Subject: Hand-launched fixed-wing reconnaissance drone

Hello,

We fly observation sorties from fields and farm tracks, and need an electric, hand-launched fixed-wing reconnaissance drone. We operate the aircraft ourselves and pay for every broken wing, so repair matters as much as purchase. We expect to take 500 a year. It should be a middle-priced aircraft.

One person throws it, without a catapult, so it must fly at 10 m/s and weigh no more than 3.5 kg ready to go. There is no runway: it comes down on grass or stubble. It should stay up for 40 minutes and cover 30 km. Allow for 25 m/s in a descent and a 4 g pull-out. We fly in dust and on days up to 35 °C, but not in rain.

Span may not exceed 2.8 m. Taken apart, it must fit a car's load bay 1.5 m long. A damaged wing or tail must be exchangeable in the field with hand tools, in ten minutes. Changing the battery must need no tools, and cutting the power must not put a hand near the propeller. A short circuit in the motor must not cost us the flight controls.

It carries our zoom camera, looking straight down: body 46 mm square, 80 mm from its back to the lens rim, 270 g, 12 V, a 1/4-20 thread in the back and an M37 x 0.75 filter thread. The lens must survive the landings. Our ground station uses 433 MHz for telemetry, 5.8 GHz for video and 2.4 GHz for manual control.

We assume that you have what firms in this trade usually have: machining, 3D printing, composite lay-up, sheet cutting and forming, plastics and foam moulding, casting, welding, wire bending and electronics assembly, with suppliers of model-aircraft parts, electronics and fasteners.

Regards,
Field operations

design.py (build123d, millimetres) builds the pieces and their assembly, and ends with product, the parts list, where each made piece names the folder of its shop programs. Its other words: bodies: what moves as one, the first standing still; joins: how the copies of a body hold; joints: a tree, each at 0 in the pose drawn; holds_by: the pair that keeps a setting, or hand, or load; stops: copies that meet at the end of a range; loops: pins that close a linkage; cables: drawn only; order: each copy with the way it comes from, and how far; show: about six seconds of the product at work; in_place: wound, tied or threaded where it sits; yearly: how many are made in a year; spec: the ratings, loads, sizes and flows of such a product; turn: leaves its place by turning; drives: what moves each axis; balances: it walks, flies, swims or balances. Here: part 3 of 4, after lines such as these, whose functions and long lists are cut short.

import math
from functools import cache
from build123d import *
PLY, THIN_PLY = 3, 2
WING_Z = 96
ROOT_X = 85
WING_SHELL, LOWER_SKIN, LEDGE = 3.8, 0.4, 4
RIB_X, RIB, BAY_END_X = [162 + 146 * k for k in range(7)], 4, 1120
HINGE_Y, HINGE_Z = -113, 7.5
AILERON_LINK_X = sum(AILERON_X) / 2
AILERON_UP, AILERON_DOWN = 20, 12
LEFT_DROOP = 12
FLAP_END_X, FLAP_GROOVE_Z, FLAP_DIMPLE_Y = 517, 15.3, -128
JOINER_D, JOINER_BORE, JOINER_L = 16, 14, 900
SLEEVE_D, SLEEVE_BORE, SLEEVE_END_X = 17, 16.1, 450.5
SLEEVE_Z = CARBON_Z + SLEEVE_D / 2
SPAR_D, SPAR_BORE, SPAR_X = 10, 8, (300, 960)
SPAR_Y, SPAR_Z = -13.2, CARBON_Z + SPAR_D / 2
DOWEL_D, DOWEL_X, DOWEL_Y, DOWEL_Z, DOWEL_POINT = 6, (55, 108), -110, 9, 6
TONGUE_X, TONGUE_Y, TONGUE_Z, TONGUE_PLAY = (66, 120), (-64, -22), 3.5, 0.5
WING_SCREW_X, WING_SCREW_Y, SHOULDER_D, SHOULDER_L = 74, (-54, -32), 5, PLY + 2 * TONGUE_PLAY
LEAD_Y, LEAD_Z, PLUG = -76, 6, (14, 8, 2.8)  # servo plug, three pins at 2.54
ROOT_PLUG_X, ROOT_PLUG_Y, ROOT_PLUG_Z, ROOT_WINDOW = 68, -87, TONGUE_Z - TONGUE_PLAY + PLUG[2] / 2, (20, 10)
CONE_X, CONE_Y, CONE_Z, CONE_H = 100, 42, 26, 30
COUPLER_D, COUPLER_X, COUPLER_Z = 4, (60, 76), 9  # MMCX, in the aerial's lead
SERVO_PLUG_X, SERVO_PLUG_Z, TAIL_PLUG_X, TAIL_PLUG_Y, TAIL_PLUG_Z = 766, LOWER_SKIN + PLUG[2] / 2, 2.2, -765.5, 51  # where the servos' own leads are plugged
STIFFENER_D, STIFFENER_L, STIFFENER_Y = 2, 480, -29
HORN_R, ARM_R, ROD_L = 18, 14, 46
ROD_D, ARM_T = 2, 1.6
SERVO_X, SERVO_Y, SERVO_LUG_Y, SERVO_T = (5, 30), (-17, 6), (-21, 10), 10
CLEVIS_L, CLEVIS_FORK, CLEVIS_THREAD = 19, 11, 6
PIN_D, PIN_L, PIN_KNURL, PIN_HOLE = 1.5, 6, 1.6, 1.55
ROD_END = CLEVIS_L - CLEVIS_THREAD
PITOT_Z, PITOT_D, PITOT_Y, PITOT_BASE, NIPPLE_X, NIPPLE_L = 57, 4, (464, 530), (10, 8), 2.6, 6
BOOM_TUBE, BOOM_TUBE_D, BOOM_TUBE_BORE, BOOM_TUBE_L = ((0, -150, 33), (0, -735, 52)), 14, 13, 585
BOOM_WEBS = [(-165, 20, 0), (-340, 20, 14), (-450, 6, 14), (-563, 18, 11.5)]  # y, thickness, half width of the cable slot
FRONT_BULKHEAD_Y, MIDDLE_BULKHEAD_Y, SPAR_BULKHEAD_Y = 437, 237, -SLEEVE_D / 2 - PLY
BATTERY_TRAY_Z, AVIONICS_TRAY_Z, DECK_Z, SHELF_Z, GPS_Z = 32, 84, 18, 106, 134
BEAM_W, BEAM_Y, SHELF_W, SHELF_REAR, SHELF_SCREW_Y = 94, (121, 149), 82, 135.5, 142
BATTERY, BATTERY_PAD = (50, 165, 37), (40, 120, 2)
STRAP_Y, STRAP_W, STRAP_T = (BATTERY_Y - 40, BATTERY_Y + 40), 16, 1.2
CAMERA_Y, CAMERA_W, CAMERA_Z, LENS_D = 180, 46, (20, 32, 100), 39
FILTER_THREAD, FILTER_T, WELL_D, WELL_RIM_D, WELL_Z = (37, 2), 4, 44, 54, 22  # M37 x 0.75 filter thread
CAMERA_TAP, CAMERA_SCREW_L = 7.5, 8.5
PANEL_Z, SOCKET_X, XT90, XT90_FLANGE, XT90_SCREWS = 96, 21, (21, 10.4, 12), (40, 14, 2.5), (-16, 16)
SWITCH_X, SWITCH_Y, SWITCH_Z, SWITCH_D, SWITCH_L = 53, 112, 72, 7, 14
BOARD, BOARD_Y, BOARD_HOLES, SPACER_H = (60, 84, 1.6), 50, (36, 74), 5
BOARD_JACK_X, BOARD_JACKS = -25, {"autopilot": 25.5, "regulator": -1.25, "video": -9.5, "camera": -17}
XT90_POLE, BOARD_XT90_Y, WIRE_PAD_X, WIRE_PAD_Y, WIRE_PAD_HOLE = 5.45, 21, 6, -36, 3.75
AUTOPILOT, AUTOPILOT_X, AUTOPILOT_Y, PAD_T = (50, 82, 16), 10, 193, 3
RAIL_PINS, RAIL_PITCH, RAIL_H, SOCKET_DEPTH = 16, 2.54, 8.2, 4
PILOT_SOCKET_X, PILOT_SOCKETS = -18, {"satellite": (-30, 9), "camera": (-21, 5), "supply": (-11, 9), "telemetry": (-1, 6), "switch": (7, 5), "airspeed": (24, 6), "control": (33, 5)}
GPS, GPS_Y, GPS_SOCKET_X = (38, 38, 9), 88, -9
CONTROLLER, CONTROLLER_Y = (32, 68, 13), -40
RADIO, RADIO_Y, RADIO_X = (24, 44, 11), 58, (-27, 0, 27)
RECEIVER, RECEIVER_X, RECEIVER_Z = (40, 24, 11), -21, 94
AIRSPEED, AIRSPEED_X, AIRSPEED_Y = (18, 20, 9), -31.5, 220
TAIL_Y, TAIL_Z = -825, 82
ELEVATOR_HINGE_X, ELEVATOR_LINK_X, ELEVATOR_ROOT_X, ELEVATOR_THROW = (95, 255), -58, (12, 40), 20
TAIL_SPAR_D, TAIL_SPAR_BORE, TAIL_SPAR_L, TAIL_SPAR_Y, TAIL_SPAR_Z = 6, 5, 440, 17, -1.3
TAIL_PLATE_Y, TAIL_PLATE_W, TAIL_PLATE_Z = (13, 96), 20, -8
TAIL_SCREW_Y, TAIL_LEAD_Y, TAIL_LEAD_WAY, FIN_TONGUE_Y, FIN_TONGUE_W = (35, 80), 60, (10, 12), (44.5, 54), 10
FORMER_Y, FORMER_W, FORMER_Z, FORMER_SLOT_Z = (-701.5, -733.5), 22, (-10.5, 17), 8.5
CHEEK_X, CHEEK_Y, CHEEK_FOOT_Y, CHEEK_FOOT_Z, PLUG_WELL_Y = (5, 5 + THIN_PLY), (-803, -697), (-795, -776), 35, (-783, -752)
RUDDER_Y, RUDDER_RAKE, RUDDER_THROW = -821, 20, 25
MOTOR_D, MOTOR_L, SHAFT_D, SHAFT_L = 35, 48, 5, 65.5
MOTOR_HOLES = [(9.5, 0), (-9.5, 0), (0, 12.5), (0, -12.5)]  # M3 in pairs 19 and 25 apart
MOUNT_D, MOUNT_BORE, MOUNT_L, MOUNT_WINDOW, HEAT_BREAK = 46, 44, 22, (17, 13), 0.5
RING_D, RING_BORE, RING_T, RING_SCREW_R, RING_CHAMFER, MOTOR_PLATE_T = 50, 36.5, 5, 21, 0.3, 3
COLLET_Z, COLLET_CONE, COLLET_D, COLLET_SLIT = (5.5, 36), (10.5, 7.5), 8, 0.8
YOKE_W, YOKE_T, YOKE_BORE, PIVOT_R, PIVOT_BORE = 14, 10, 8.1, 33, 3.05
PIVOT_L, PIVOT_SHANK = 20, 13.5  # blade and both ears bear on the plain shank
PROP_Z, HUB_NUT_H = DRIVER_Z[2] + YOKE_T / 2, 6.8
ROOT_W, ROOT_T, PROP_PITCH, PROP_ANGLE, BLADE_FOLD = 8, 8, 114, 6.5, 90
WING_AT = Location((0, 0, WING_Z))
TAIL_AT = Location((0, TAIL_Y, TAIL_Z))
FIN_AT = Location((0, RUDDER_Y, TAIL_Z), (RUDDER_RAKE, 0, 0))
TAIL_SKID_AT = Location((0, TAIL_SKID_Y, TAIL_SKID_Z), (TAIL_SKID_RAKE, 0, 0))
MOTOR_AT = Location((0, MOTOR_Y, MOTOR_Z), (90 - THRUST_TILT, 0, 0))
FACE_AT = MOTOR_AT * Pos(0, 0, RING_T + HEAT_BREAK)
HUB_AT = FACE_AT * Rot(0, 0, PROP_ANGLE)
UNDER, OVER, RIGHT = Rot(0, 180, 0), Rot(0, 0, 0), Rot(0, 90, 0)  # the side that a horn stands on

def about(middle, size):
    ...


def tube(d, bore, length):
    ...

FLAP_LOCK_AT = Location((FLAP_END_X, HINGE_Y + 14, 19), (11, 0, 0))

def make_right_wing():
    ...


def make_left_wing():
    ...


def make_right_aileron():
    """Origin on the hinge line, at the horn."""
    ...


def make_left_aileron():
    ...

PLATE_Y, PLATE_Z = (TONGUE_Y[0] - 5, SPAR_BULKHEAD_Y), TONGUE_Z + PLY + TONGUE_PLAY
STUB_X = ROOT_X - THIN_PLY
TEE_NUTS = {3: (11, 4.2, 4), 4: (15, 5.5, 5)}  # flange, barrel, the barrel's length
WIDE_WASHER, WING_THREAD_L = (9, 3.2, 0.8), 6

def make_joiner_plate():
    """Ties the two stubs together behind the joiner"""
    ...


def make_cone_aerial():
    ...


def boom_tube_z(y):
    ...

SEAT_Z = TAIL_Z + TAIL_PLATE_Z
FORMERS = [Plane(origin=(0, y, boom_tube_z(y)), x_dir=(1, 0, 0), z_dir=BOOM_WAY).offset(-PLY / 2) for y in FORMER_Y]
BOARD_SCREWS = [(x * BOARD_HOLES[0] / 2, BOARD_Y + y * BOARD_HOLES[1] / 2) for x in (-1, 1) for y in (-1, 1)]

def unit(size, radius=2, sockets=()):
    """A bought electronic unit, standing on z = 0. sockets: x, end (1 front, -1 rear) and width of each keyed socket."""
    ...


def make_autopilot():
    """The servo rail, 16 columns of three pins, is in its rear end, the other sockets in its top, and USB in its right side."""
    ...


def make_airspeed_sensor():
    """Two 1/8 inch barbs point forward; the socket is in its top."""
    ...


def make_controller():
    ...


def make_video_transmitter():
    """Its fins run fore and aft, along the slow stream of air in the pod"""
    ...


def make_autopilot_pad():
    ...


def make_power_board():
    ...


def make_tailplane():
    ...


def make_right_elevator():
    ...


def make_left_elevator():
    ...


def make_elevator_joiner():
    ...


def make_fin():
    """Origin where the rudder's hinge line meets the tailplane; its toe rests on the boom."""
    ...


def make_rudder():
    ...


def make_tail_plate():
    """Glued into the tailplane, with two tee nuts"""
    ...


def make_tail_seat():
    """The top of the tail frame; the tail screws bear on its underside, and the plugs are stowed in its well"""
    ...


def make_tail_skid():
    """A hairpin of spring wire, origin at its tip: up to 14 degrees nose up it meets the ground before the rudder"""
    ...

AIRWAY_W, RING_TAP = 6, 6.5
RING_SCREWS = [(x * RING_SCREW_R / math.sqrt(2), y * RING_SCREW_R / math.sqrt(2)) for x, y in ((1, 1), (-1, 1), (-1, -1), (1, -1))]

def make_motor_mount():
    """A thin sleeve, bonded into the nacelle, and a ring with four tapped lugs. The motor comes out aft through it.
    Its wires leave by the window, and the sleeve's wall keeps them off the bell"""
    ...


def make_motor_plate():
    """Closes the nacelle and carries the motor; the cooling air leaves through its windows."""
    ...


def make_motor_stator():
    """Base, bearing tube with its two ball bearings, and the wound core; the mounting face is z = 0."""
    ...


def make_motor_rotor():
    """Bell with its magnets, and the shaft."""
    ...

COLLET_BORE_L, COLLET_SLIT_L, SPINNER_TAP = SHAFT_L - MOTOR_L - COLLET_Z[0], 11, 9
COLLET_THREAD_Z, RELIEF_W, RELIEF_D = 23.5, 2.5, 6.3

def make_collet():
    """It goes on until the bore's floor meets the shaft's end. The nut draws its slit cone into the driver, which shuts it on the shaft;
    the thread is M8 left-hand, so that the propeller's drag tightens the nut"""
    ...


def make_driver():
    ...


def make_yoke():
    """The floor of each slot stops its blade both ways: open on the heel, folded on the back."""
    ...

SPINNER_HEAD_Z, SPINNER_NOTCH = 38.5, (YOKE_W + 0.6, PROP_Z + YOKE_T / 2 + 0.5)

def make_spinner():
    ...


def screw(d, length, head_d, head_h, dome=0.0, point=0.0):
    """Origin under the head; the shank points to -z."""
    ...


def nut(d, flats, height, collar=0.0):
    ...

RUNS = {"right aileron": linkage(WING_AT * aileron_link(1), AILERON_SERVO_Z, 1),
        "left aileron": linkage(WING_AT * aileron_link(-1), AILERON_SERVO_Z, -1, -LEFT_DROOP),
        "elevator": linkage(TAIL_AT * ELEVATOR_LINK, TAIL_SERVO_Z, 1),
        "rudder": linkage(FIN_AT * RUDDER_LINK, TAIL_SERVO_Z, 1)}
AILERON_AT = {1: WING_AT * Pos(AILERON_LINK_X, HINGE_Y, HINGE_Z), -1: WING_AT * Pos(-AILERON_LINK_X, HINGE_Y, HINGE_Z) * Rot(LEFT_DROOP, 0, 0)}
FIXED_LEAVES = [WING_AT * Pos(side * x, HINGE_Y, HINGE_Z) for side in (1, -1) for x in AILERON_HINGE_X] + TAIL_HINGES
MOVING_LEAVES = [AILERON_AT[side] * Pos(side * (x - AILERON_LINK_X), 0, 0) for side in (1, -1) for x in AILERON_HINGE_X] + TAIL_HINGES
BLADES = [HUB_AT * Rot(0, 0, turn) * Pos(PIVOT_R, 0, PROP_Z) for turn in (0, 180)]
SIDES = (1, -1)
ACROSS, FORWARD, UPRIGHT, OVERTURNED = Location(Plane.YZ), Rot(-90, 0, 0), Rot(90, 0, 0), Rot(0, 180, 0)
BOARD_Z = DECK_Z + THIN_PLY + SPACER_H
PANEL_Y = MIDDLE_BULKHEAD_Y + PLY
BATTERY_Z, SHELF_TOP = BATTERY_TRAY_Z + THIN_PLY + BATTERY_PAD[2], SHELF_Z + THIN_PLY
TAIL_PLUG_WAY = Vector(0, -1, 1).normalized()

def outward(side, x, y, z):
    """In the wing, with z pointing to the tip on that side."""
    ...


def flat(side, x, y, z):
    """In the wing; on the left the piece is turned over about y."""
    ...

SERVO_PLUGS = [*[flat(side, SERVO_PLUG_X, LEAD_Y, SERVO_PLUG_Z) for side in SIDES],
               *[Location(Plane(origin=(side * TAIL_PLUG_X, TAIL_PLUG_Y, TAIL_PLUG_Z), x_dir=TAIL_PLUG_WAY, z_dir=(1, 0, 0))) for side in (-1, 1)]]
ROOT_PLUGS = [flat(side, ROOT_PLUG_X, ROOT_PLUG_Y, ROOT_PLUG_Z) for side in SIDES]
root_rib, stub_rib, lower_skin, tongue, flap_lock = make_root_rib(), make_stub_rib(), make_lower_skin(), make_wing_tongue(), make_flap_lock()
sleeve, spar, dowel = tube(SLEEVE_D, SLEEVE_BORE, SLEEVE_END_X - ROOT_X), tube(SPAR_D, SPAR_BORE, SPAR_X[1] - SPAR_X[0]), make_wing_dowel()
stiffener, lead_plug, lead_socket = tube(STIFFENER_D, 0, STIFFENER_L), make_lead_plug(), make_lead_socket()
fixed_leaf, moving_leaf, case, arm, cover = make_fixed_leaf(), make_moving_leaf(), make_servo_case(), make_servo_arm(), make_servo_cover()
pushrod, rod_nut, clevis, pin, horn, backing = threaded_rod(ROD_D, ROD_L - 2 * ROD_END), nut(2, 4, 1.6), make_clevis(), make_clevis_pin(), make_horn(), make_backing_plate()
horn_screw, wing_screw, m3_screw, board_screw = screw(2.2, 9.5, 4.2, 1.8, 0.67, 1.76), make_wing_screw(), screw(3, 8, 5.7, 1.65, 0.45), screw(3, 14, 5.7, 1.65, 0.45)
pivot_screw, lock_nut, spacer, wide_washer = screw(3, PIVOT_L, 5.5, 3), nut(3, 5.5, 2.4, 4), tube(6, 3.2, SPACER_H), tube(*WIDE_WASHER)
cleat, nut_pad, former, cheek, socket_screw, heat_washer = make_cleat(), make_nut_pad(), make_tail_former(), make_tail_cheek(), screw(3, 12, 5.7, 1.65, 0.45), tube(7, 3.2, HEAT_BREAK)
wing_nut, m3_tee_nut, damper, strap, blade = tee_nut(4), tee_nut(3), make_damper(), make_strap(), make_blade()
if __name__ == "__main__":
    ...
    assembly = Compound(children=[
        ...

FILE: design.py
        Pos(0, SHELF_SCREW_Y, SHELF_TOP + WIDE_WASHER[2]) * m3_screw,  # Shelf screw
        Pos(AUTOPILOT_X, AUTOPILOT_Y, SHELF_TOP) * make_autopilot_pad(),  # Autopilot pad
        Pos(AUTOPILOT_X, AUTOPILOT_Y, SHELF_TOP + PAD_T) * make_autopilot(),  # Autopilot
        Pos(0, GPS_Y, GPS_Z) * unit(GPS, 5, [(GPS_SOCKET_X, 1, PILOT_SOCKETS["satellite"][1])]),  # Satellite receiver
        Pos(RADIO_X[0], RADIO_Y, AVIONICS_TRAY_Z) * OVERTURNED * unit(RADIO, 2, [(0, 1, 10)]),  # Telemetry radio
        Pos(RADIO_X[1], RADIO_Y, AVIONICS_TRAY_Z) * OVERTURNED * unit(RADIO, 2, [(-5, 1, 6), (5, 1, 6)]),  # Servo regulator
        Pos(RADIO_X[2], RADIO_Y, AVIONICS_TRAY_Z) * OVERTURNED * make_video_transmitter(),  # Video transmitter
        Pos(RECEIVER_X, PANEL_Y, RECEIVER_Z) * FORWARD * unit(RECEIVER, 2, [(0, -1, 26)]),  # Control receiver
        Pos(AIRSPEED_X, AIRSPEED_Y, SHELF_TOP) * make_airspeed_sensor(),  # Airspeed sensor
        Pos(0, CONTROLLER_Y, DECK_Z + THIN_PLY) * make_controller(),  # Motor controller
        Pos(0, BOARD_Y, BOARD_Z) * make_power_board(),  # Power board
        *[Pos(x, y, DECK_Z + THIN_PLY) * spacer for x, y in BOARD_SCREWS],  # Board spacer
        *[Pos(x, y, BOARD_Z + BOARD[2]) * board_screw for x, y in BOARD_SCREWS],  # Board screw
        *[Pos(x, y, DECK_Z) * OVERTURNED * lock_nut for x, y in BOARD_SCREWS],  # Board nut
        outward(1, -ROOT_X, 0, SLEEVE_Z) * tube(SLEEVE_D, SLEEVE_BORE, 2 * ROOT_X),  # Centre sleeve
        outward(1, -JOINER_L / 2, 0, SLEEVE_Z) * tube(JOINER_D, JOINER_BORE, JOINER_L),  # Wing joiner
        WING_AT * Pos(0, 0, PLATE_Z) * make_joiner_plate(),  # Joiner plate
        *[WING_AT * Pos(side * WING_SCREW_X, sum(WING_SCREW_Y) / 2, PLATE_Z + PLY) * nut_pad for side in SIDES],  # Nut pad
        *[WING_AT * Pos(side * WING_SCREW_X, y, PLATE_Z + PLY + THIN_PLY) * wing_nut for side in SIDES for y in WING_SCREW_Y],  # Wing tee nut
        *[WING_AT * Pos(side * WING_SCREW_X, y, PLATE_Z - SHOULDER_L) * OVERTURNED * wing_screw for side in SIDES for y in WING_SCREW_Y],  # Wing screw
        *[WING_AT * Pos(x, 0, 0) * ACROSS * root_rib for x in (ROOT_X, -ROOT_X - THIN_PLY)],  # Root rib
        *[WING_AT * Pos(x, 0, 0) * ACROSS * stub_rib for x in (STUB_X, -ROOT_X)],  # Stub rib
        WING_AT * make_right_wing(),  # Right wing
        WING_AT * make_left_wing(),  # Left wing
        *[flat(side, 0, 0, LOWER_SKIN / 2) * lower_skin for side in SIDES],  # Lower skin
        *[outward(side, ROOT_X, 0, SLEEVE_Z) * sleeve for side in SIDES],  # Wing sleeve
        *[outward(side, SPAR_X[0], SPAR_Y, SPAR_Z) * spar for side in SIDES],  # Outer spar
        *[outward(side, DOWEL_X[0], DOWEL_Y, DOWEL_Z) * dowel for side in SIDES],  # Wing dowel
        *[flat(side, WING_SCREW_X, sum(WING_SCREW_Y) / 2, TONGUE_Z + PLY / 2) * Pos(0, 0, -PLY / 2) * tongue for side in SIDES],  # Wing tongue
        *[place * lead_plug for place in ROOT_PLUGS],  # Wing lead plug
        *[place * lead_socket for place in ROOT_PLUGS],  # Wing lead socket
        *[place * lead_plug for place in SERVO_PLUGS],  # Servo plug
        *[place * lead_socket for place in SERVO_PLUGS],  # Servo socket
        *[WING_AT * Pos((side - 1) * FLAP_END_X, 0, 0) * FLAP_LOCK_AT * flap_lock for side in SIDES],  # Flap lock
        WING_AT * Pos(CONE_X, CONE_Y, CONE_Z) * make_cone_aerial(),  # Video aerial
        outward(1, COUPLER_X[0], CONE_Y, COUPLER_Z) * tube(COUPLER_D, 0, COUPLER_X[1] - COUPLER_X[0]),  # Aerial coupler
        AILERON_AT[1] * make_right_aileron(),  # Right aileron
        AILERON_AT[-1] * make_left_aileron(),  # Left aileron
        *[AILERON_AT[side] * Pos(-STIFFENER_L / 2, STIFFENER_Y, STIFFENER_D / 2 - HINGE_Z) * RIGHT * stiffener for side in SIDES],  # Aileron stiffener
        *[Location(plane) * former for plane in FORMERS],  # Tail former
        *[Pos(x, 0, 0) * ACROSS * cheek for x in (CHEEK_X[0], -CHEEK_X[1])],  # Tail cheek
        TAIL_SKID_AT * make_tail_skid(),  # Tail skid
        TAIL_AT * Pos(0, 0, TAIL_PLATE_Z - PLY) * make_tail_seat(),  # Tail seat
        TAIL_AT * Pos(0, 0, TAIL_PLATE_Z) * make_tail_plate(),  # Tail plate
        *[TAIL_AT * Pos(0, y, TAIL_PLATE_Z + PLY) * m3_tee_nut for y in TAIL_SCREW_Y],  # Tail tee nut
        *[TAIL_AT * Pos(0, y, TAIL_PLATE_Z - PLY) * OVERTURNED * wide_washer for y in TAIL_SCREW_Y],  # Tail washer
        *[TAIL_AT * Pos(0, y, TAIL_PLATE_Z - PLY - WIDE_WASHER[2]) * OVERTURNED * m3_screw for y in TAIL_SCREW_Y],  # Tail screw
        TAIL_AT * make_tailplane(),  # Tailplane
        TAIL_AT * Pos(-TAIL_SPAR_L / 2, TAIL_SPAR_Y, TAIL_SPAR_Z) * RIGHT * tube(TAIL_SPAR_D, TAIL_SPAR_BORE, TAIL_SPAR_L),  # Tailplane spar
        TAIL_AT * make_right_elevator(),  # Right elevator
        TAIL_AT * make_left_elevator(),  # Left elevator
        TAIL_AT * make_elevator_joiner(),  # Elevator joiner
        FIN_AT * make_fin(),  # Fin
        FIN_AT * make_rudder(),  # Rudder
        *[place * fixed_leaf for place in FIXED_LEAVES],  # Fixed hinge leaf
        *[place * moving_leaf for place in MOVING_LEAVES],  # Moving hinge leaf
        *[run["case"] * case for run in RUNS.values()],  # Servo
        *[run["arm"] * arm for run in RUNS.values()],  # Servo arm
        *[run["cover"] * cover for run in RUNS.values()],  # Servo cover
        *[run["rod"] * Pos(0, ROD_END, 0) * UPRIGHT * pushrod for run in RUNS.values()],  # Pushrod
        *[place * Pos(0, CLEVIS_L, 0) * FORWARD * rod_nut for run in RUNS.values() for place in run["clevises"]],  # Rod nut
        *[place * clevis for run in RUNS.values() for place in run["clevises"]],  # Clevis
        *[run["rod"] * Pos(-PIN_L / 2, y, 0) * RIGHT * pin for run in RUNS.values() for y in (0, ROD_L)],  # Clevis pin
        *[run["horn"] * horn for run in RUNS.values()],  # Horn
        *[run["backing"] * backing for run in RUNS.values()],  # Backing plate
        *[place * horn_screw for run in RUNS.values() for place in run["screws"]],  # Horn screw
        MOTOR_AT * make_motor_mount(),  # Motor mount
        *[MOTOR_AT * Pos(x, y, RING_T) * heat_washer for x, y in RING_SCREWS],  # Insulating washer
        FACE_AT * make_motor_plate(),  # Motor plate
        FACE_AT * make_motor_stator(),  # Motor stator
        FACE_AT * make_motor_rotor(),  # Motor rotor
        *[FACE_AT * Pos(x, y, MOTOR_PLATE_T) * m3_screw for x, y in MOTOR_HOLES + RING_SCREWS],  # Motor screw, thread lock
        HUB_AT * make_collet(),  # Collet
        HUB_AT * make_driver(),  # Propeller driver
        HUB_AT * Pos(0, 0, PROP_Z) * make_yoke(),  # Propeller yoke
        HUB_AT * Pos(0, 0, PROP_Z + YOKE_T / 2) * tube(16, 8.4, 1.6),  # Hub washer
        HUB_AT * Pos(0, 0, PROP_Z + YOKE_T / 2 + 1.6) * nut(8, 13, HUB_NUT_H),  # Hub nut
        HUB_AT * make_spinner(),  # Spinner
        HUB_AT * Pos(0, 0, SPINNER_HEAD_Z) * screw(3, 10, 5.5, 3),  # Spinner screw, thread lock
        *[place * blade for place in BLADES],  # Propeller blade
        *[place * Pos(0, YOKE_W / 2, 0) * FORWARD * pivot_screw for place in BLADES],  # Pivot screw
        *[place * Pos(0, -YOKE_W / 2, 0) * UPRIGHT * lock_nut for place in BLADES],  # Pivot nut
    ])


# ---------------------------------------------------------------- the product

def copies(name, *numbers):
    return [f"{name}-{k}" for k in numbers]


def point(place):
    return [round(v, 4) for v in place.position]

def way(place, axis):
    return [round(v, 6) for v in (place * Pos(*axis)).position - place.position]


def made(folder, material, finish, **more):
    return {"folder": folder, "material": material, "finish": finish, **more}


def bought(name, material, finish, grams, **more):
    return {"bought": name, "material": material, "finish": finish, "grams": grams, **more}


def thread(male, d, pitch, start, end, **more):
    return {"male": male, "d": d, "pitch": pitch, "from": list(start), "to": list(end), **more}


def carbon(d, bore, length):
    grams = round(math.pi / 4 * (d * d - bore * bore) * length * 1.55e-3, 1)
    return bought(f"carbon fibre tube {d} x {bore} x {length}" if bore else f"carbon fibre rod {d} x {length}", "carbon fibre", "black plastic", grams)


def put(names, source, travel):
    return {"put": [names] if isinstance(names, str) else names, "from": list(source), "travel": travel}


def first(name):
    return {"put": [name]}


def group(name, *steps):
    return {"group": name, "steps": list(steps)}


def lead(d, finish, *stations):
    """A cable in the airframe; a station is x, y, z and the way that the cable runs there."""
    return {"d": d, "finish": finish, "through": [["airframe", [round(v, 2) for v in place], [round(v, 3) for v in Vector(heading).normalized()]] for *place, heading in stations]}


def ribbon(finishes, across, *stations, d=1.1, twist=0):
    """A flat lead, core by core; across is the way in which the cores lie side by side at its start, and it twists by an angle from there to its end."""
    across, last, rows = Vector(across).normalized(), None, []
    for *place, heading in stations:
        heading = Vector(heading).normalized()
        if last is not None and last.cross(heading).length > 1e-6:
            across = across.rotate(Axis((0, 0, 0), last.cross(heading)), last.get_angle(heading))
        last, across = heading, across.rotate(Axis((0, 0, 0), heading), twist / (len(stations) - 1) if rows else 0)
        rows.append([(*(Vector(place) + across * d * (k - (len(finishes) - 1) / 2)), heading) for k in range(len(finishes))])
    return [lead(d, finish, *core) for finish, core in zip(finishes, zip(*rows))]


GREY, WHITE, BLACK, WOOD, METAL, ZINC = "#c6cdd2 plastic", "white plastic", "black plastic", "plywood", "aluminium", "zinc steel"
ALLOY, GREY_PAINT = "aluminium 6061-T6", "#c6cdd2 paint"
MOTOR = "brushless outrunner motor 3548, 1100 rpm/V, three to five cells, up to 910 W, for a 70 A controller, on two shielded ball bearings"
SERVO = "wing servo 10 mm with 300:1 metal gearbox, ball bearing and potentiometer, 5 V, 0.3 N m"
HINGE = "pinned nylon hinge 12 x 20"
LEAD = "servo lead connector, 3 pins at 2.54 mm, keyed"
POWER_PLUG = "XT90 connector 90 A, panel socket and plug"
CANOPY_LOCK = "ball snap lock for canopies, ball 5"
HORN = "nylon control horn 16 high, with backing plate"
SERVO_TORQUE, SERVO_SPEED = 0.3, 400  # stalled, and running free
SURFACE_TORQUE = SERVO_TORQUE * HORN_R / ARM_R  # half of it can be held for good; the air asks 0.12 N m at 25 m/s
X, Y, Z = (1, 0, 0), (0, 1, 0), (0, 0, 1)
LEFT, AFT, DOWN = (-1, 0, 0), (0, -1, 0), (0, 0, -1)
SHAFT = way(MOTOR_AT, Z)
SURFACES = {"right aileron": ("Right aileron-1", [-AILERON_UP, AILERON_DOWN]), "left aileron": ("Left aileron-1", [-AILERON_UP - LEFT_DROOP, AILERON_DOWN - LEFT_DROOP]),
            "elevator": ("Left elevator-1", [-ELEVATOR_THROW, ELEVATOR_THROW]), "rudder": ("Rudder-1", [-RUDDER_THROW, RUDDER_THROW])}
RUN_AXIS = {"right aileron": X, "left aileron": X, "elevator": X, "rudder": way(FIN_AT, Z)}
NUMBERED = list(enumerate(RUNS.items(), 1))
HINGED = [("Right wing-1", "Right aileron-1", (1, 2, 3, 4)), ("Left wing-1", "Left aileron-1", (5, 6, 7, 8)),
          ("Tailplane-1", "Right elevator-1", (9, 10)), ("Tailplane-1", "Left elevator-1", (11, 12)), ("Fin-1", "Rudder-1", (13, 14, 15))]
SERVO_HOSTS = ["Right wing-1", "Left wing-1", "Tailplane-1", "Fin-1"]
HALVES = ["Left fuselage half-1", "Right fuselage half-1"]
BULKHEADS = ["Front bulkhead-1", "Middle bulkhead-1", "Spar bulkhead-1"]


BOARD_TOP = BOARD_Z + BOARD[2]
RAIL_Y, RAIL_Z, PILOT_TOP = AUTOPILOT_Y - AUTOPILOT[1] / 2 + SOCKET_DEPTH, SHELF_TOP + PAD_T + AUTOPILOT[2] / 2, SHELF_TOP + PAD_T + AUTOPILOT[2]
RAIL = ["right aileron", "rudder", "elevator", "left aileron", "throttle", "regulator"]  # columns, from the right
LANES = {"satellite": -20, "camera": -25, "supply": -30, "telemetry": -35.5, "switch": -40}  # x of the other leads, where they pass under the canopy's frame
LANE_Z, TRAY_LEAD_Z, BOOM_LEAD_X = SHELF_Z + 6, AVIONICS_TRAY_Z + 9, 8.8
RADIO_REAR, RADIO_FRONT, RADIO_Z = RADIO_Y - RADIO[1] / 2, RADIO_Y + RADIO[1] / 2 - SOCKET_DEPTH, AVIONICS_TRAY_Z - RADIO[2] / 2
CONTROLLER_REAR, CONTROLLER_FRONT, CONTROLLER_Z = *about(CONTROLLER_Y, CONTROLLER[1]), DECK_Z + THIN_PLY + CONTROLLER[2] / 2
CAMERA_REAR, CAMERA_PLUG_Z, LENS_Z = CAMERA_Y - CAMERA_W / 2 + 3, CAMERA_Z[2] - 9.5, CAMERA_Z[0] - CAMERA_Z[2]
BATTERY_D, POWER_D, PHASE_D, COAX_D, HOSE_D = 5.5, 4.5, 3.5, 1.8, 4  # 10, 12 and 14 AWG silicone wire, RG178, silicone hose of 2.4 bore
RED, DARK, YELLOW, ORANGE, BLUE, GREEN, COAX = "red rubber", "black rubber", "yellow rubber", "orange rubber", "blue rubber", "green rubber", "#b08050 plastic"
PAIR, THREE, FOUR, SIX = (RED, DARK), (DARK, RED, ORANGE), (RED, YELLOW, BLUE, DARK), (RED, YELLOW, BLUE, ORANGE, GREEN, DARK)


def jack(name, heading):
    return BOARD_JACK_X, BOARD_Y + BOARD_JACKS[name], BOARD_TOP + 6, heading


def socket(name):
    """Out of one of the autopilot's top sockets."""
    return AUTOPILOT_X + PILOT_SOCKET_X, AUTOPILOT_Y + PILOT_SOCKETS[name][0], PILOT_TOP - SOCKET_DEPTH, Z


def over_beam(x):
    """Aft between the hatch beam and the canopy's frame."""
    return (x, SHELF_REAR, LANE_Z, AFT), (x, BEAM_Y[0], LANE_Z, AFT)


def lane(name):
    """From a top socket over the autopilot's left edge, and aft."""
    x, y, *_ = socket(name)
    return socket(name), (x - 5, y, PILOT_TOP + 4, LEFT), (LANES[name], y - 11, PILOT_TOP - 1, (0, -1, -0.7)), *over_beam(LANES[name])


def rail(name):
    """From a column of the servo rail, aft."""
    x = AUTOPILOT_X + RAIL_PITCH * ((RAIL_PINS - 1) / 2 - RAIL.index(name))
    return (x, RAIL_Y, RAIL_Z, AFT), *over_beam(x)


def over_tray(name, x):
    """From the servo rail through the spar bulkhead's window."""
    return *rail(name), (rail(name)[0][0], RADIO_FRONT, TRAY_LEAD_Z, AFT), (x, SPAR_BULKHEAD_Y, TRAY_LEAD_Z, AFT)


def along_boom(x, last):
    """Beside the boom's tube, through the slots in the webs."""
    return [(x, BOOM_WEBS[0][0], 54, (0, -1, -0.2)), *[(x, y, boom_tube_z(y), (0, -1, 0.03)) for y, *_ in BOOM_WEBS[1:last]]]


def supply_leads(pole, finish):
    """Battery to panel socket; on, low beside the camera and far from the compass, to the power board; and the controller's own lead."""
    x, socket_x, side_x, pad_x = pole * XT90_POLE, SOCKET_X + pole * XT90_POLE, CAMERA_W / 2 + 10 + pole * 3, pole * WIRE_PAD_X
    return [lead(BATTERY_D, finish, (socket_x - 6, PANEL_Y + 42, BATTERY_Z + BATTERY[2], Z), (socket_x, PANEL_Y + XT90_FLANGE[2] + XT90[2], PANEL_Z, AFT)),
            lead(BATTERY_D, finish, (socket_x, PANEL_Y - XT90[2], PANEL_Z, AFT), (socket_x, 219.5, PANEL_Z - 3.5, (0, -1, -1)), (socket_x, 216, AVIONICS_TRAY_Z, DOWN),
                 (side_x, CAMERA_Y + 10, 48, AFT), (side_x, CAMERA_Y - 20, 44, AFT), (x, 112, BOARD_TOP + 6, AFT), (x, BOARD_Y + BOARD_XT90_Y + 24.7, BOARD_TOP + 5, AFT)),
            lead(POWER_D, finish, (pad_x, BOARD_Y + WIRE_PAD_Y, BOARD_TOP, Z), (pad_x, 10.6, BOARD_TOP + 8, (0, -1, 1)), (pad_x, 2.5, BOARD_TOP + 11.5, AFT),
                 (pad_x, CONTROLLER_FRONT, CONTROLLER_Z + 5, (0, -1, -1.6)))]


def phase_lead(k, finish):
    """Up the pylon, along the outside of the motor mount and in through its window. Its 3.5 mm bullet plug at the controller is not drawn"""
    turn = MOTOR_AT * Rot(0, 0, 10 * k)
    mount = [(*(turn * Pos(0, -r, z)).position, way(turn, (0, inward, 1))) for r, z, inward in ((25.2, -MOUNT_L - 4, 0), (25, -MOUNT_WINDOW[1] - 1, 0), (21.4, -3, 0.3), (MOTOR_D / 2, 3.5, 1))]
    return lead(PHASE_D, finish, (6 * k, CONTROLLER_REAR, CONTROLLER_Z, AFT), (6 * k, -95, 36, (0, -1, 0.7)), (6 * k, -140, 72, (0, -1, 1)), (5 * k, -222, 168, (0, -0.4, 1)), *mount)


def aileron_leads(name, side):
    out, z, low = (side, 0, 0), WING_Z + ROOT_PLUG_Z, WING_Z + SERVO_PLUG_Z
    return [*ribbon(THREE, Z, *over_tray(name, side * 26), (side * 24, -62, TRAY_LEAD_Z + 2, AFT), (side * 40, ROOT_PLUG_Y, z, out), (side * (ROOT_PLUG_X - PLUG[0]), ROOT_PLUG_Y, z, out), twist=90),
            *ribbon(THREE, Y, (side * (ROOT_PLUG_X + PLUG[0]), ROOT_PLUG_Y, z, out), (side * RIB_X[0], LEAD_Y, low, out), (side * (SERVO_PLUG_X - PLUG[0]), LEAD_Y, low, out)),
            *ribbon(THREE, Y, (side * (SERVO_PLUG_X + PLUG[0]), LEAD_Y, low, out), (side * (AILERON_LINK_X - SERVO_X[1]), LEAD_Y, low, out))]


def tail_lead(name, side, *in_tail):
    """Under the tail formers to the plug in the seat's well, and from there up into the tail."""
    x, plug = side * BOOM_LEAD_X, Vector(side * TAIL_PLUG_X, TAIL_PLUG_Y, TAIL_PLUG_Z)
    under = [(side * 6, y, CHEEK_FOOT_Z + 2.5, AFT) for y in (FORMER_Y[0] + 8, FORMER_Y[1] - 12)]
    return [*ribbon(THREE, Z, *over_tray(name, x), *along_boom(x, 4), *under, (*(plug - TAIL_PLUG_WAY * PLUG[0]), TAIL_PLUG_WAY)),
            *ribbon(THREE, (0, 1, 1), (*(plug + TAIL_PLUG_WAY * PLUG[0]), TAIL_PLUG_WAY), (plug.X, TAIL_PLUG_Y - 9.8, SEAT_Z - 6, (0, 0.9, 1)), (plug.X, TAIL_Y + TAIL_LEAD_Y - 1.5, SEAT_Z + 5, Z), *in_tail)]


def hose(side):
    """From the airspeed sensor along the battery's left side to one of the pitot tube's nipples."""
    x, z = AIRSPEED_X + side * NIPPLE_X, PITOT_Z + side * NIPPLE_X
    return lead(HOSE_D, "clear", (x, AIRSPEED_Y + AIRSPEED[1] / 2 + NIPPLE_L, SHELF_TOP + AIRSPEED[2] / 2, Y), (x, PANEL_Y + 30, 104, (0, 1, -0.7)), (-31, STRAP_Y[1] - 30, z + 3, Y),
                (-27.4, FRONT_BULKHEAD_Y - 3, z, Y), (-13.7, FRONT_BULKHEAD_Y + 9, z, (1, 0.1, 0)), (0, PITOT_Y[0] - NIPPLE_L, z, Y))


def horn_parts(k):
    return [f"Horn-{k}", f"Backing plate-{k}", *copies("Horn screw", 2 * k - 1, 2 * k)]


def horn_steps(k):
    horn = list(RUNS.values())[k - 1]["horn"]
    return [put(f"Horn-{k}", way(horn, Z), 25), put(f"Backing plate-{k}", way(horn, DOWN), 15), put(copies("Horn screw", 2 * k - 1, 2 * k), way(horn, Z), 30)]


def hinge_steps(numbers, forward):
    """Each hinge comes whole, and is glued into its surface first."""
    return [put([f"Moving hinge leaf-{n}", f"Fixed hinge leaf-{n}"], forward, 20) for n in numbers]


def servo_steps(k):
    out = way(list(RUNS.values())[k - 1]["link"], Z)
    return [put([f"Servo-{k}", f"Servo arm-{k}"], out, 30), put(f"Servo cover-{k}", out, 30)]


def rod_steps(k):
    """The rod is set to length on the bench, dropped over horn and arm, and pinned."""
    name, run = list(RUNS.items())[k - 1]
    rear, front = way(run["rod"], AFT), way(run["rod"], Y)
    return [group(f"{name} rod", first(f"Pushrod-{k}"), *[put(f"{part}-{n}", end, 10) for part in ("Rod nut", "Clevis") for n, end in ((2 * k - 1, rear), (2 * k, front))]),
            put(f"@{name} rod", way(run["link"], Z), 15), put(copies("Clevis pin", 2 * k - 1, 2 * k), way(run["rod"], LEFT), 10)]


def plug_steps(k, source, travel):
    return [group(f"servo plug {k}", first(f"Servo socket-{k}"), put(f"Servo plug-{k}", way(SERVO_PLUGS[k - 1], X), 10)), put(f"@servo plug {k}", source, travel)]


def root_plug_steps(k, side):
    """Mated by hand while the panel stands 40 out, then pushed through the rib's window into the stub."""
    out = (side, 0, 0)
    return [group(f"root plug {k}", first(f"Wing lead socket-{k}"), put(f"Wing lead plug-{k}", out, 10)), put(f"@root plug {k}", out, 40)]


def wing_group(k, side, hand):
    inboard = (-side, 0, 0)
    return group(f"{hand} panel", first(f"{hand.title()} wing-1"),
                 put(f"Wing sleeve-{k}", DOWN, 30), put(f"Outer spar-{k}", DOWN, 30), put(f"Root rib-{k}", inboard, 10),
                 put([f"Wing dowel-{k}", f"Wing tongue-{k}"], inboard, 60),
                 *plug_steps(k, DOWN, 10), put(f"Lower skin-{k}", DOWN, 10), *servo_steps(k), put(f"Flap lock-{k}", Z, 10), *([put("Video aerial-1", Z, 20)] if side > 0 else []),
                 put(f"@{hand} aileron", AFT, 30), *rod_steps(k))


def aileron_group(k, side, hand):
    return group(f"{hand} aileron", first(f"{hand.title()} aileron-1"), put(f"Aileron stiffener-{k}", way(AILERON_AT[side], DOWN), 10),
                 *horn_steps(k), *hinge_steps(HINGED[k - 1][2], way(AILERON_AT[side], Y)))


product = {
    "name": "Fixed-wing reconnaissance drone",
    "yearly": 500,
    "pieces": {
        # the foam is expanded polyolefin at 0.15 g/cm3, five times as dense as in a solid bead-foam airframe, so wing and pod are hollow
        "Left fuselage half": made("left_fuselage_half", "foam", GREY),
        "Right fuselage half": made("right_fuselage_half", "foam", GREY),
        "Right wing": made("right_wing", "foam", GREY),
        "Left wing": made("left_wing", "foam", GREY),
        "Lower skin": made("lower_skin", "plywood", GREY_PAINT),
        "Right aileron": made("right_aileron", "foam", GREY),
        "Left aileron": made("left_aileron", "foam", GREY),
        "Tailplane": made("tailplane", "foam", GREY),
        "Right elevator": made("right_elevator", "foam", GREY),
        "Left elevator": made("left_elevator", "foam", GREY),
        "Fin": made("fin", "foam", GREY),
        "Rudder": made("rudder", "foam", GREY),
        "Belly door": made("belly_door", "foam", GREY),
        "Autopilot pad": made("autopilot_pad", "foam", "dark grey plastic"),
        "Lens collar": made("lens_collar", "foam", "dark grey plastic"),
        "Canopy": made("canopy", "PC", "#3d4852 plastic"),
        "Nose skid": made("nose_skid", "ASA", GREY),
        "Door skid": made("door_skid", "ASA", GREY),
        "Servo cover": made("servo_cover", "ASA", GREY),
        "Flap lock": made("flap_lock", "ASA", WHITE),
        "Canopy frame": made("canopy_frame", "plywood", WOOD),
        "Front bulkhead": made("front_bulkhead", "plywood", WOOD),
        "Middle bulkhead": made("middle_bulkhead", "plywood", WOOD),
        "Spar bulkhead": made("spar_bulkhead", "plywood", WOOD),
        "Battery tray": made("battery_tray", "plywood", WOOD),
        "Avionics tray": made("avionics_tray", "plywood", WOOD),
        "Hatch beam": made("hatch_beam", "plywood", WOOD),
        "Autopilot shelf": made("autopilot_shelf", "plywood", WOOD),
        "Lower deck": made("lower_deck", "plywood", WOOD),
        "Cleat": made("cleat", "plywood", WOOD),
        "Nut pad": made("nut_pad", "plywood", WOOD),
        "Camera plate": made("camera_plate", "plywood", WOOD),
        "Joiner plate": made("joiner_plate", "plywood", WOOD),
        "Wing tongue": made("wing_tongue", "plywood", WOOD),
        "Root rib": made("root_rib", "plywood", "#b4bec6 paint"),
        "Stub rib": made("stub_rib", "plywood", "#b4bec6 paint"),
        "Tail former": made("tail_former", "plywood", WOOD),
        "Tail cheek": made("tail_cheek", "plywood", WOOD),
        "Tail seat": made("tail_seat", "plywood", GREY_PAINT),
        "Tail plate": made("tail_plate", "plywood", WOOD),
        "Tail skid": made("tail_skid", "stainless spring steel 301", "stainless steel"),
        "Elevator joiner": made("elevator_joiner", "stainless spring steel 301", "stainless steel"),
        "Motor mount": made("motor_mount", ALLOY, "black anodised aluminium", threads=[thread(False, 3, 0.5, (x, y, RING_T), (x, y, RING_T - RING_TAP)) for x, y in RING_SCREWS]),
        "Motor plate": made("motor_plate", ALLOY, "black anodised aluminium"),
        "Collet": made("collet", "aluminium 7075-T6", METAL, threads=[thread(True, COLLET_D, 1.25, (0, 0, COLLET_Z[1]), (0, 0, COLLET_THREAD_Z), left=True),
                                                                     thread(False, 3, 0.5, (0, 0, COLLET_Z[1]), (0, 0, COLLET_Z[1] - SPINNER_TAP))]),
        "Propeller driver": made("propeller_driver", ALLOY, METAL),
        "Propeller yoke": made("propeller_yoke", "aluminium 7075-T6", METAL),
        "Spinner": made("spinner", ALLOY, "polished aluminium"),
        "Power board": made("power_board", "FR4", "green"),

        "Wing joiner": carbon(JOINER_D, JOINER_BORE, JOINER_L),
        "Centre sleeve": carbon(SLEEVE_D, SLEEVE_BORE, 2 * ROOT_X),
        "Wing sleeve": carbon(SLEEVE_D, SLEEVE_BORE, SLEEVE_END_X - ROOT_X),
        "Outer spar": carbon(SPAR_D, SPAR_BORE, SPAR_X[1] - SPAR_X[0]),
        "Boom tube": carbon(BOOM_TUBE_D, BOOM_TUBE_BORE, BOOM_TUBE_L),
        "Wing dowel": bought(f"pointed carbon fibre dowel {DOWEL_D} x {DOWEL_X[1] - DOWEL_X[0]}", "carbon fibre", BLACK, 2.2),
        "Tailplane spar": carbon(TAIL_SPAR_D, TAIL_SPAR_BORE, TAIL_SPAR_L),
        "Aileron stiffener": carbon(STIFFENER_D, 0, STIFFENER_L),
        "Foil wrap": bought("self-adhesive aluminium foil tape, 50 wide", "aluminium", "chrome", 5, flexible=True),
        "Motor stator": bought(MOTOR, "steel", "dark grey paint", 92, threads=[thread(False, 3, 0.5, (x, y, 0), (x, y, -6)) for x, y in MOTOR_HOLES]),
        "Motor rotor": bought(MOTOR, "steel", METAL, 64),
        "Propeller blade": bought("folding propeller blade 13 x 4.5, root 8, pivot 3, one of a balanced pair", "PA6-GF30", BLACK, 8.5),
        "Pivot screw": bought(f"socket head bolt M3 x {PIVOT_L} with a plain shank of {PIVOT_SHANK}, class 12.9", "alloy steel 42CrMo4", "blackened steel", 1.5,
                              threads=[thread(True, 3, 0.5, (0, 0, -PIVOT_SHANK), (0, 0, -PIVOT_L))]),
        "Hub nut": bought("plain hexagon nut M8, left-hand", "steel", ZINC, 5, threads=[thread(False, COLLET_D, 1.25, (0, 0, 0), (0, 0, HUB_NUT_H), left=True)]),
        "Insulating washer": bought(f"glass-epoxy washer 7 x 3.2 x {HEAT_BREAK}", "FR4", "#b9b27a plastic", 0.03),
        "Horn": bought(HORN, "PA6", "#e6dcae plastic", 0.7),
        "Backing plate": bought(HORN, "PA6", "#d5dde6 plastic", 0.6),
        "Lock ball": bought(CANOPY_LOCK, "ABS", BLACK, 0.2),
        "Lock clip": bought(CANOPY_LOCK, "ABS", BLACK, 0.4),
        "Servo": bought(SERVO, "plastic", BLACK, 12),
        "Servo arm": bought(SERVO, "PA6", WHITE, 1.5),
        "Fixed hinge leaf": bought(HINGE, "PA6", WHITE, 0.2),
        "Moving hinge leaf": bought(HINGE, "PA6", WHITE, 0.2),
        "Clevis": bought("nylon clevis M2", "PA6", WHITE, 0.3, threads=[thread(False, ROD_D, 0.4, (0, CLEVIS_L, 0), (0, CLEVIS_FORK - 1, 0))]),
        "Clevis pin": bought("clevis pin 1.5 x 6, knurled at one end", "brass", "brass", 0.1),
        "Battery": bought("lithium polymer battery 3S 11.1 V 8 Ah 25C, with balance lead", "plastic", "#27408b plastic", 600),
        "Battery pad": bought("self-adhesive hook-and-loop tape 40 x 120, both halves", "fabric", "black fabric", 3),
        "Battery strap": bought("hook-and-loop strap 16 x 250", "fabric", "black fabric", 3),
        "Battery socket": bought(POWER_PLUG, "PA6", "yellow plastic", 8),
        "Battery plug": bought(POWER_PLUG, "PA6", "yellow plastic", 6),
        "Arming switch": bought("arming push switch with lamp, 7 mm", "plastic", "red plastic", 2),
        "Motor controller": bought("brushless motor controller 70 A, 2 to 6 cells, with brake and low-voltage cut-off", "plastic", "#1f5fb0 plastic", 60),
        "Servo regulator": bought("step-down regulator 5 V 5 A", "plastic", "red plastic", 16),
        "Autopilot": bought("autopilot 5 V 1.5 W with two inertial sensors, barometer and 14 outputs", "plastic", BLACK, 38),
        "Satellite receiver": bought("GNSS receiver with compass, 5 V", "plastic", BLACK, 17),
        "Airspeed sensor": bought("differential pressure sensor MS4525DO module, 5 V", "plastic", "green plastic", 4),
        "Pitot tube": bought("pitot-static tube 4 x 66 with two 3 mm nipples", "aluminium", METAL, 3),
        "Control receiver": bought("radio control receiver 2.4 GHz, S.Bus, 5 V", "plastic", "dark grey plastic", 10),
        "Telemetry radio": bought("telemetry radio 433 MHz 100 mW, 5 V", "plastic", "grey plastic", 14),
        "Video transmitter": bought("video transmitter 5.8 GHz 600 mW, 7 to 24 V, 4 W, in a finned case", "aluminium", "black anodised aluminium", 26),
        "Whip aerial": bought("whip aerial 433 MHz with foot", "plastic", BLACK, 12),
        "Video aerial": bought("stub aerial 5.8 GHz", "plastic", WHITE, 4),
        "Camera": bought("10x zoom block camera 12 V 3.5 W, serial control, 1/4-20 mount, M37 filter thread", "aluminium", "dark grey paint", 270,
                         threads=[thread(False, 6.35, 1.27, (0, 0, 0), (0, 0, -CAMERA_TAP)), thread(False, FILTER_THREAD[0], 0.75, (0, 0, LENS_Z), (0, 0, LENS_Z + FILTER_THREAD[1] + 1))]),
        "Camera window": bought("screw-in protective filter M37 x 0.75, coated glass", "glass", "clear", 7, threads=[thread(True, FILTER_THREAD[0], 0.75, (0, 0, 0), (0, 0, FILTER_THREAD[1]))]),
        "Camera screw": bought("camera screw 1/4-20 x 8.5", "stainless steel 304", "stainless steel", 4, threads=[thread(True, 6.35, 1.27, (0, 0, 0), (0, 0, -CAMERA_SCREW_L))]),
        "Camera damper": bought("rubber ball damper 13 x 14", "silicone", "#2f6fd0 rubber", 1.3),
        "Wing lead plug": bought(LEAD, "plastic", BLACK, 0.5),
        "Wing lead socket": bought(LEAD, "plastic", BLACK, 0.5),
        "Servo plug": bought(LEAD, "plastic", BLACK, 0.5),
        "Servo socket": bought(LEAD, "plastic", BLACK, 0.5),
        "Aerial coupler": bought("MMCX plug and jack for RG178", "brass", "brass", 1),
        "Wing tee nut": bought("pronged tee nut M4 x 5", "steel", ZINC, 1.7, threads=[thread(False, 4, 0.7, (0, 0, -TEE_NUTS[4][2]), (0, 0, 1))]),
        **{name: bought("pronged tee nut M3 x 4", "steel", ZINC, 0.9, threads=[thread(False, 3, 0.5, (0, 0, -TEE_NUTS[3][2]), (0, 0, 1))]) for name in ("Tail tee nut", "Door tee nut", "Shelf tee nut")},
        **{name: bought("wide washer ISO 7093 M3", "steel", ZINC, 0.35) for name in ("Tail washer", "Door washer", "Shelf washer")},
        "Board spacer": bought("nylon spacer 6 x 3.2 x 5", "PA6", WHITE, 0.1),
        "Pushrod": {"bought": "ROD M2x20", "finish": ZINC},
        "Rod nut": {"bought": "ISO4032 M2", "finish": ZINC},
        "Horn screw": {"bought": "TAPPING 2.2x9.5", "finish": ZINC},
        # wing, tail, door, shelf and camera screws come with a nylon locking patch, which their names leave out
        "Wing screw": bought(f"low-head shoulder screw M4, shoulder {SHOULDER_D} x {SHOULDER_L:g}", "steel", ZINC, 2.2,
                             threads=[thread(True, 4, 0.7, (0, 0, -SHOULDER_L), (0, 0, -SHOULDER_L - WING_THREAD_L))]),
        "Shelf screw": {"bought": "ISO7380 M3x8", "finish": ZINC},
        "Socket screw": {"bought": "ISO7380 M3x12"},
        "Socket nut": {"bought": "ISO10511 M3"},
        "Tail screw": {"bought": "ISO7380 M3x8", "finish": ZINC},
        "Door screw": {"bought": "ISO7380 M3x8", "finish": ZINC},
        "Motor screw, thread lock": {"bought": "ISO7380 M3x8", "finish": ZINC},
        "Board screw": {"bought": "ISO7380 M3x14"},
        "Board nut": {"bought": "ISO10511 M3"},
        "Hub washer": {"bought": "ISO7089 M8"},
        "Spinner screw, thread lock": {"bought": "ISO4762 M3x10"},
        "Pivot nut": {"bought": "ISO10511 M3"},
    },
    "bodies": {
        "airframe": HALVES,
        "right aileron": ["Right aileron-1", "Aileron stiffener-1", *copies("Moving hinge leaf", 1, 2, 3, 4), *horn_parts(1)],
        "left aileron": ["Left aileron-1", "Aileron stiffener-2", *copies("Moving hinge leaf", 5, 6, 7, 8), *horn_parts(2)],
        "elevator": ["Left elevator-1", "Right elevator-1", "Elevator joiner-1", *copies("Moving hinge leaf", 9, 10, 11, 12), *horn_parts(3)],
        "rudder": ["Rudder-1", *copies("Moving hinge leaf", 13, 14, 15), *horn_parts(4)],
        **{f"{name} servo arm": [f"Servo arm-{k}"] for k, (name, _) in NUMBERED},
        **{f"{name} pushrod": [f"Pushrod-{k}", *[f"{part}-{n}" for part in ("Rod nut", "Clevis", "Clevis pin") for n in (2 * k - 1, 2 * k)]] for k, (name, _) in NUMBERED},
        "propeller": ["Motor rotor-1", "Collet-1", "Propeller driver-1", "Propeller yoke-1", "Hub washer-1", "Hub nut-1", "Spinner-1", "Spinner screw, thread lock-1",
                      *copies("Pivot screw", 1, 2), *copies("Pivot nut", 1, 2)],
        "first blade": ["Propeller blade-1"],
        "second blade": ["Propeller blade-2"],
    },
    "joins": [
        [*HALVES, "glue"],
        *[[name, half, "glue"] for half in HALVES for name in (*BULKHEADS, "Battery tray-1", "Avionics tray-1", "Hatch beam-1", *copies("Cleat", 1, 2), "Boom tube-1", "Centre sleeve-1", "Motor mount-1",
                                                               *copies("Tail former", 1, 2), "Tail seat-1", "Nose skid-1", "Lens collar-1", "Foil wrap-1", "Whip aerial-1")],
        *[[f"{name}-{k}", HALVES[2 - k], "glue"] for k in (1, 2) for name in ("Stub rib", "Tail cheek")],
        *[[name, f"Stub rib-{k}", "glue"] for k in (1, 2) for name in ("Centre sleeve-1", "Joiner plate-1")],
        *[["Boom tube-1", name, "glue"] for name in copies("Tail former", 1, 2)],
        *[[f"Tail cheek-{k}", name, "glue"] for k in (1, 2) for name in (*copies("Tail former", 1, 2), "Tail seat-1", "Tail skid-1")],
        ["Joiner plate-1", "Spar bulkhead-1", "glue"], ["Centre sleeve-1", "Spar bulkhead-1", "glue"],
        *[[name, "Joiner plate-1", "glue"] for name in copies("Nut pad", 1, 2)],
        # the tee nuts' prongs are driven in, and their flanges set in epoxy
        *[[f"Wing tee nut-{k}", f"Nut pad-{(k + 1) // 2}", "glue"] for k in (1, 2, 3, 4)],
        *[[f"{name} tee nut-{k}", host, "glue"] for k in (1, 2) for name, host in (("Tail", "Tail plate-1"), ("Door", f"Cleat-{k}"))], ["Shelf tee nut-1", "Hatch beam-1", "glue"],
        ["Lower deck-1", "Belly door-1", "glue"], ["Door skid-1", "Belly door-1", "glue"],
        *[[name, "Lower deck-1", "glue"] for name in copies("Board nut", 1, 2, 3, 4)],
        *[["Battery tray-1", name, "glue"] for name in BULKHEADS[:2]], *[["Avionics tray-1", name, "glue"] for name in BULKHEADS[1:]],
        *[[name, "Motor mount-1", "glue"] for name in copies("Insulating washer", 1, 2, 3, 4)],  # they keep the motor's heat from the foam
        ["Canopy frame-1", "Canopy-1", "glue"], ["Lock ball-1", "Canopy frame-1", "glue"], ["Lock clip-1", "Hatch beam-1", "glue"], ["Lock ball-1", "Lock clip-1", "snap"],
        *[[strap_name, name, "tie"] for strap_name in copies("Battery strap", 1, 2) for name in ("Battery-1", "Battery tray-1")],
        ["Battery pad-1", "Battery tray-1", "glue"], ["Arming switch-1", HALVES[0], "glue"],
        # plugs hold by their sprung contacts and are pulled by hand
        ["Battery plug-1", "Battery socket-1", "press"], *[[f"Servo plug-{k}", f"Servo socket-{k}", "press"] for k, _ in NUMBERED],
        *[[f"Wing lead plug-{k}", f"Wing lead socket-{k}", "press"] for k in (1, 2)],
        *[[damper_name, name, "snap"] for damper_name in copies("Camera damper", 1, 2, 3, 4) for name in ("Avionics tray-1", "Camera plate-1")],
        # the electronic units sit on self-adhesive hook-and-loop or foam tape, and peel off to be changed
        # the video transmitter runs warm: its tape is acrylic foam, good for 90 C
        *[[name, "Avionics tray-1", "glue"] for name in ("Telemetry radio-1", "Servo regulator-1", "Video transmitter-1")],
        *[[name, "Autopilot shelf-1", "glue"] for name in ("Autopilot pad-1", "Airspeed sensor-1")],
        ["Autopilot-1", "Autopilot pad-1", "glue"], ["Motor controller-1", "Lower deck-1", "glue"],
        ["Control receiver-1", "Middle bulkhead-1", "glue"], *[["Satellite receiver-1", half, "glue"] for half in HALVES],
        *[[f"{name}-{k}", SERVO_HOSTS[k - 1], "glue"] for k in (1, 2) for name in ("Lower skin", "Wing sleeve", "Outer spar", "Root rib", "Wing dowel", "Wing tongue", "Flap lock")],
        *[[f"{name}-{k}", f"Root rib-{k}", "glue"] for k in (1, 2) for name in ("Wing sleeve", "Wing dowel", "Wing tongue")],
        *[[f"Outer spar-{k}", f"Wing sleeve-{k}", "glue"] for k in (1, 2)],
        ["Video aerial-1", "Right wing-1", "glue"], ["Aileron stiffener-1", "Right aileron-1", "glue"], ["Aileron stiffener-2", "Left aileron-1", "glue"],
        *[[name, "Tailplane-1", "glue"] for name in ("Tail plate-1", "Tailplane spar-1", "Fin-1")],
        ["Elevator joiner-1", "Left elevator-1", "glue"], ["Elevator joiner-1", "Right elevator-1", "glue"],
        *[[f"Fixed hinge leaf-{n}", fixed, "glue"] for fixed, _, numbers in HINGED for n in numbers],
        *[[f"Moving hinge leaf-{n}", moving, "glue"] for _, moving, numbers in HINGED for n in numbers],
        # pitot tube, servos and their covers are set in hot-melt glue, which lets go with alcohol
        *[["Pitot tube-1", half, "glue"] for half in HALVES],
        *[[f"Servo-{k}", host, "glue"] for k, host in enumerate(SERVO_HOSTS, 1)],
        *[[f"Servo cover-{k}", name, "glue"] for k, host in enumerate(SERVO_HOSTS, 1) for name in (f"Servo-{k}", host)],
        *[[f"Clevis pin-{k}", f"Clevis-{k}", "press"] for k in range(1, 9)],
        ["Collet-1", "Motor rotor-1", "clamp"],  # the hub nut draws the slit cone shut along the axis, with no screw across the slit
    ],
    "joints": [
        {"name": "propeller", "type": "hinge", "on": "airframe", "moves": "propeller", "at": point(MOTOR_AT), "axis": [-v for v in SHAFT]},
        *[{"name": f"{name} fold", "type": "hinge", "on": "propeller", "moves": name, "at": point(place), "axis": way(place, AFT), "range": [0, BLADE_FOLD], "holds_by": "load"}
          for name, place in zip(("first blade", "second blade"), BLADES)],
        *[joint for name, run in RUNS.items() for joint in (
            {"name": name, "type": "hinge", "on": "airframe", "moves": name, "at": point(run["link"]), "axis": RUN_AXIS[name], "range": SURFACES[name][1]},
            {"name": f"{name} servo", "type": "hinge", "on": "airframe", "moves": f"{name} servo arm", "at": point(run["case"] * Pos(SERVO_X[0] + 4, 0, 0)), "axis": RUN_AXIS[name]},
            {"name": f"{name} rod eye", "type": "hinge", "on": f"{name} servo arm", "moves": f"{name} pushrod", "at": point(run["clevises"][1]), "axis": RUN_AXIS[name]})],
    ],
    "loops": [{"between": [f"{name} pushrod", name], "at": point(run["clevises"][0]), "axis": RUN_AXIS[name]} for name, run in RUNS.items()],
    "stops": [{"joint": f"{name} fold", "at": angle, "between": [f"Propeller blade-{k}", "Propeller yoke-1"]} for k, name in ((1, "first blade"), (2, "second blade")) for angle in (0, BLADE_FOLD)],
    "drives": [
        {"joint": "propeller", "by": ["Motor stator-1", "Motor rotor-1"], "rated": 0.4, "peak": 0.55, "speed": 60000, "brake": False},
        *[{"joint": name, "by": [f"Servo-{k}", f"Servo arm-{k}"], "rated": round(SURFACE_TORQUE / 2, 2), "peak": round(SURFACE_TORQUE, 2), "speed": round(SERVO_SPEED * ARM_R / HORN_R), "brake": False}
          for k, (name, _) in NUMBERED],
    ],
    "balances": True,
    # Rails
    #   11.1 V, 52 A at full throttle and 72 A at the motor's peak: battery, XT90 plug (pulled to stop everything), 10 AWG, the power board's shunts
    #   behind the shunts each branch has its own fuse, so that a short in motor or controller leaves the flight controls alive:
    #     80 A: motor controller (70 A), on its own 12 AWG leads
    #     5 A: J4 to the servo regulator, which gives 5 V, 5 A to the autopilot's servo rail
    #     1.5 A: the board's 5 V, 1 A converter, J3, to the autopilot and its sensors and radios
    #     1.5 A, filtered: J6 to the video transmitter, and the board's 9 to 18 V converter, which holds 12 V, 0.5 A at J5 for the camera
    #   no two of the board's outlets take the same plug: J3 is JST PH with six pins, and the two-pin ones are XH (J4), PH (J6) and ZH (J5)
    # Drives and inputs
    #   motor, 47 A for the launch: motor controller, sensorless, brakes by shorting the three phases; its throttle is an autopilot output
    #   four servos, 1 A each when stalled, own driver and potentiometer: autopilot outputs, three-core flat leads, plugged at each servo and at the wing roots
    #   camera zoom and focus: a serial port of the autopilot, commanded over the telemetry radio
    #   arming switch, three cores (supply, lamp, contact): autopilot input; until it is pressed, no output gives a pulse and the motor stays off
    #   current and voltage: power board J3. Satellite receiver, airspeed sensor, control receiver and telemetry radio: the autopilot's top sockets
    #   the satellite receiver's lead has six cores: 5 V, ground, the receiver's serial pair and the compass's I2C pair
    # The leads' end plugs in the units' sockets are not drawn, nor the 60 mm of slack that lets door, shelf, motor, tail and panels come off
    "cables": [
        *supply_leads(1, RED), *supply_leads(-1, DARK),
        phase_lead(-1, RED), phase_lead(0, DARK), phase_lead(1, YELLOW),
        *aileron_leads("right aileron", 1), *aileron_leads("left aileron", -1),
        *tail_lead("elevator", -1, (-7, -766.5, TAIL_Z + 3.5, LEFT), (-27, -767, TAIL_Z + 3.5, LEFT), (-31.8, -773, TAIL_Z + 3.5, AFT)),
        *tail_lead("rudder", 1, (TAIL_PLUG_X, -766, TAIL_Z + 22, Z), (TAIL_PLUG_X, -776.8, TAIL_Z + 31.5, AFT)),
        # throttle, the regulator's feed and its output, the autopilot's supply
        *ribbon((DARK, ORANGE), Z, *rail("throttle"), (19, 104, 85, DOWN), (18, 60, 54, AFT), (13, CONTROLLER_FRONT + 8, CONTROLLER_Z + 8, (0, -1, -0.7)), (12, CONTROLLER_FRONT, CONTROLLER_Z + 3, AFT)),
        *ribbon(PAIR, X, jack("regulator", Z), (-14, 74, 54, (0.4, 1, 0.2)), (-5, 94, RADIO_Z - 9, Z), (-5, 84, RADIO_Z, AFT), (-5, RADIO_FRONT, RADIO_Z, AFT), d=1.8),
        *ribbon(PAIR, Z, *rail("regulator"), (12, 106, 95, DOWN), (5, 86, RADIO_Z, AFT), (5, RADIO_FRONT, RADIO_Z, AFT), d=1.8),
        *ribbon((RED, *FOUR, DARK), Y, *lane("supply"), (-24, 108, 95, DOWN), (-23, 96, 58, (0, -1, -1)), jack("autopilot", DOWN)),
        # telemetry radio, satellite receiver, control receiver, airspeed sensor, arming switch
        *ribbon(FOUR, Y, *lane("telemetry"), (-32, 104, 97, (0, -0.5, -1)), (RADIO_X[0], 85, RADIO_Z, AFT), (RADIO_X[0], RADIO_FRONT, RADIO_Z, AFT)),
        *ribbon(SIX, Y, *lane("satellite"), (-14, 113, 122, Z), (GPS_SOCKET_X, 112, GPS_Z + 1, (0, -0.4, 1)), (GPS_SOCKET_X, GPS_Y + GPS[1] / 2 - SOCKET_DEPTH, GPS_Z + GPS[2] / 2, AFT), twist=-20),
        *ribbon(THREE, Y, socket("control"), (-12, 235, PILOT_TOP + 9, (-0.5, 1, 0)), (RECEIVER_X, PANEL_Y + RECEIVER[2] / 2, RECEIVER_Z + RECEIVER[1] / 2 - SOCKET_DEPTH, DOWN)),
        *ribbon(FOUR, Y, socket("airspeed"), (-19, AIRSPEED_Y - 3, PILOT_TOP + 7, LEFT), (AIRSPEED_X, AIRSPEED_Y - 3, SHELF_TOP + AIRSPEED[2] - SOCKET_DEPTH, DOWN)),
        *ribbon(THREE, Y, *lane("switch"), (-34, SWITCH_Y + 2, 98, DOWN), (-31, SWITCH_Y, 80, DOWN), (SWITCH_L - SWITCH_X, SWITCH_Y, SWITCH_Z, LEFT)),
        # camera and video: the camera's control, its supply, its signal, the transmitter's supply
        *ribbon((DARK, BLUE, YELLOW), Y, *lane("camera"), (-17, 113, 102, DOWN), (-10, 126, CAMERA_PLUG_Z + 2, Y), (-5, CAMERA_REAR, CAMERA_PLUG_Z, Y)),
        *ribbon(PAIR, X, (0, CAMERA_REAR, CAMERA_PLUG_Z, AFT), (-2, 138, 76, DOWN), (-10, 105, 50, AFT), (-16, 48, 48, (-0.3, -1, 0)), jack("camera", DOWN)),
        *ribbon((YELLOW, DARK), X, (5, CAMERA_REAR, CAMERA_PLUG_Z, AFT), (16, 136, 86, (0.5, -1, -0.4)), (RADIO_X[2] + 2, 96, RADIO_Z, AFT), (RADIO_X[2] + 2, RADIO_FRONT, RADIO_Z, AFT)),
        *ribbon(PAIR, X, jack("video", Z), (-5, 56, 60, (1, 1, 0)), (RADIO_X[2] - 2, 95, RADIO_Z - 8, Z), (RADIO_X[2] - 2, 86, RADIO_Z, AFT), (RADIO_X[2] - 2, RADIO_FRONT, RADIO_Z, AFT)),
        # aerials
        lead(COAX_D, COAX, (RADIO_X[2], RADIO_REAR, RADIO_Z, AFT), (30, 26, RADIO_Z, AFT), (32.5, 17, AVIONICS_TRAY_Z + 4, Z), (35, 28, 101, (0.3, 1, 0.6)), (48, CONE_Y, WING_Z + COUPLER_Z, X),
             (COUPLER_X[0], CONE_Y, WING_Z + COUPLER_Z, X)),
        lead(COAX_D, COAX, (COUPLER_X[1], CONE_Y, WING_Z + COUPLER_Z, X), (CONE_X - 7, CONE_Y, WING_Z + COUPLER_Z, X), (CONE_X, CONE_Y, WING_Z + CONE_Z - 10, Z)),
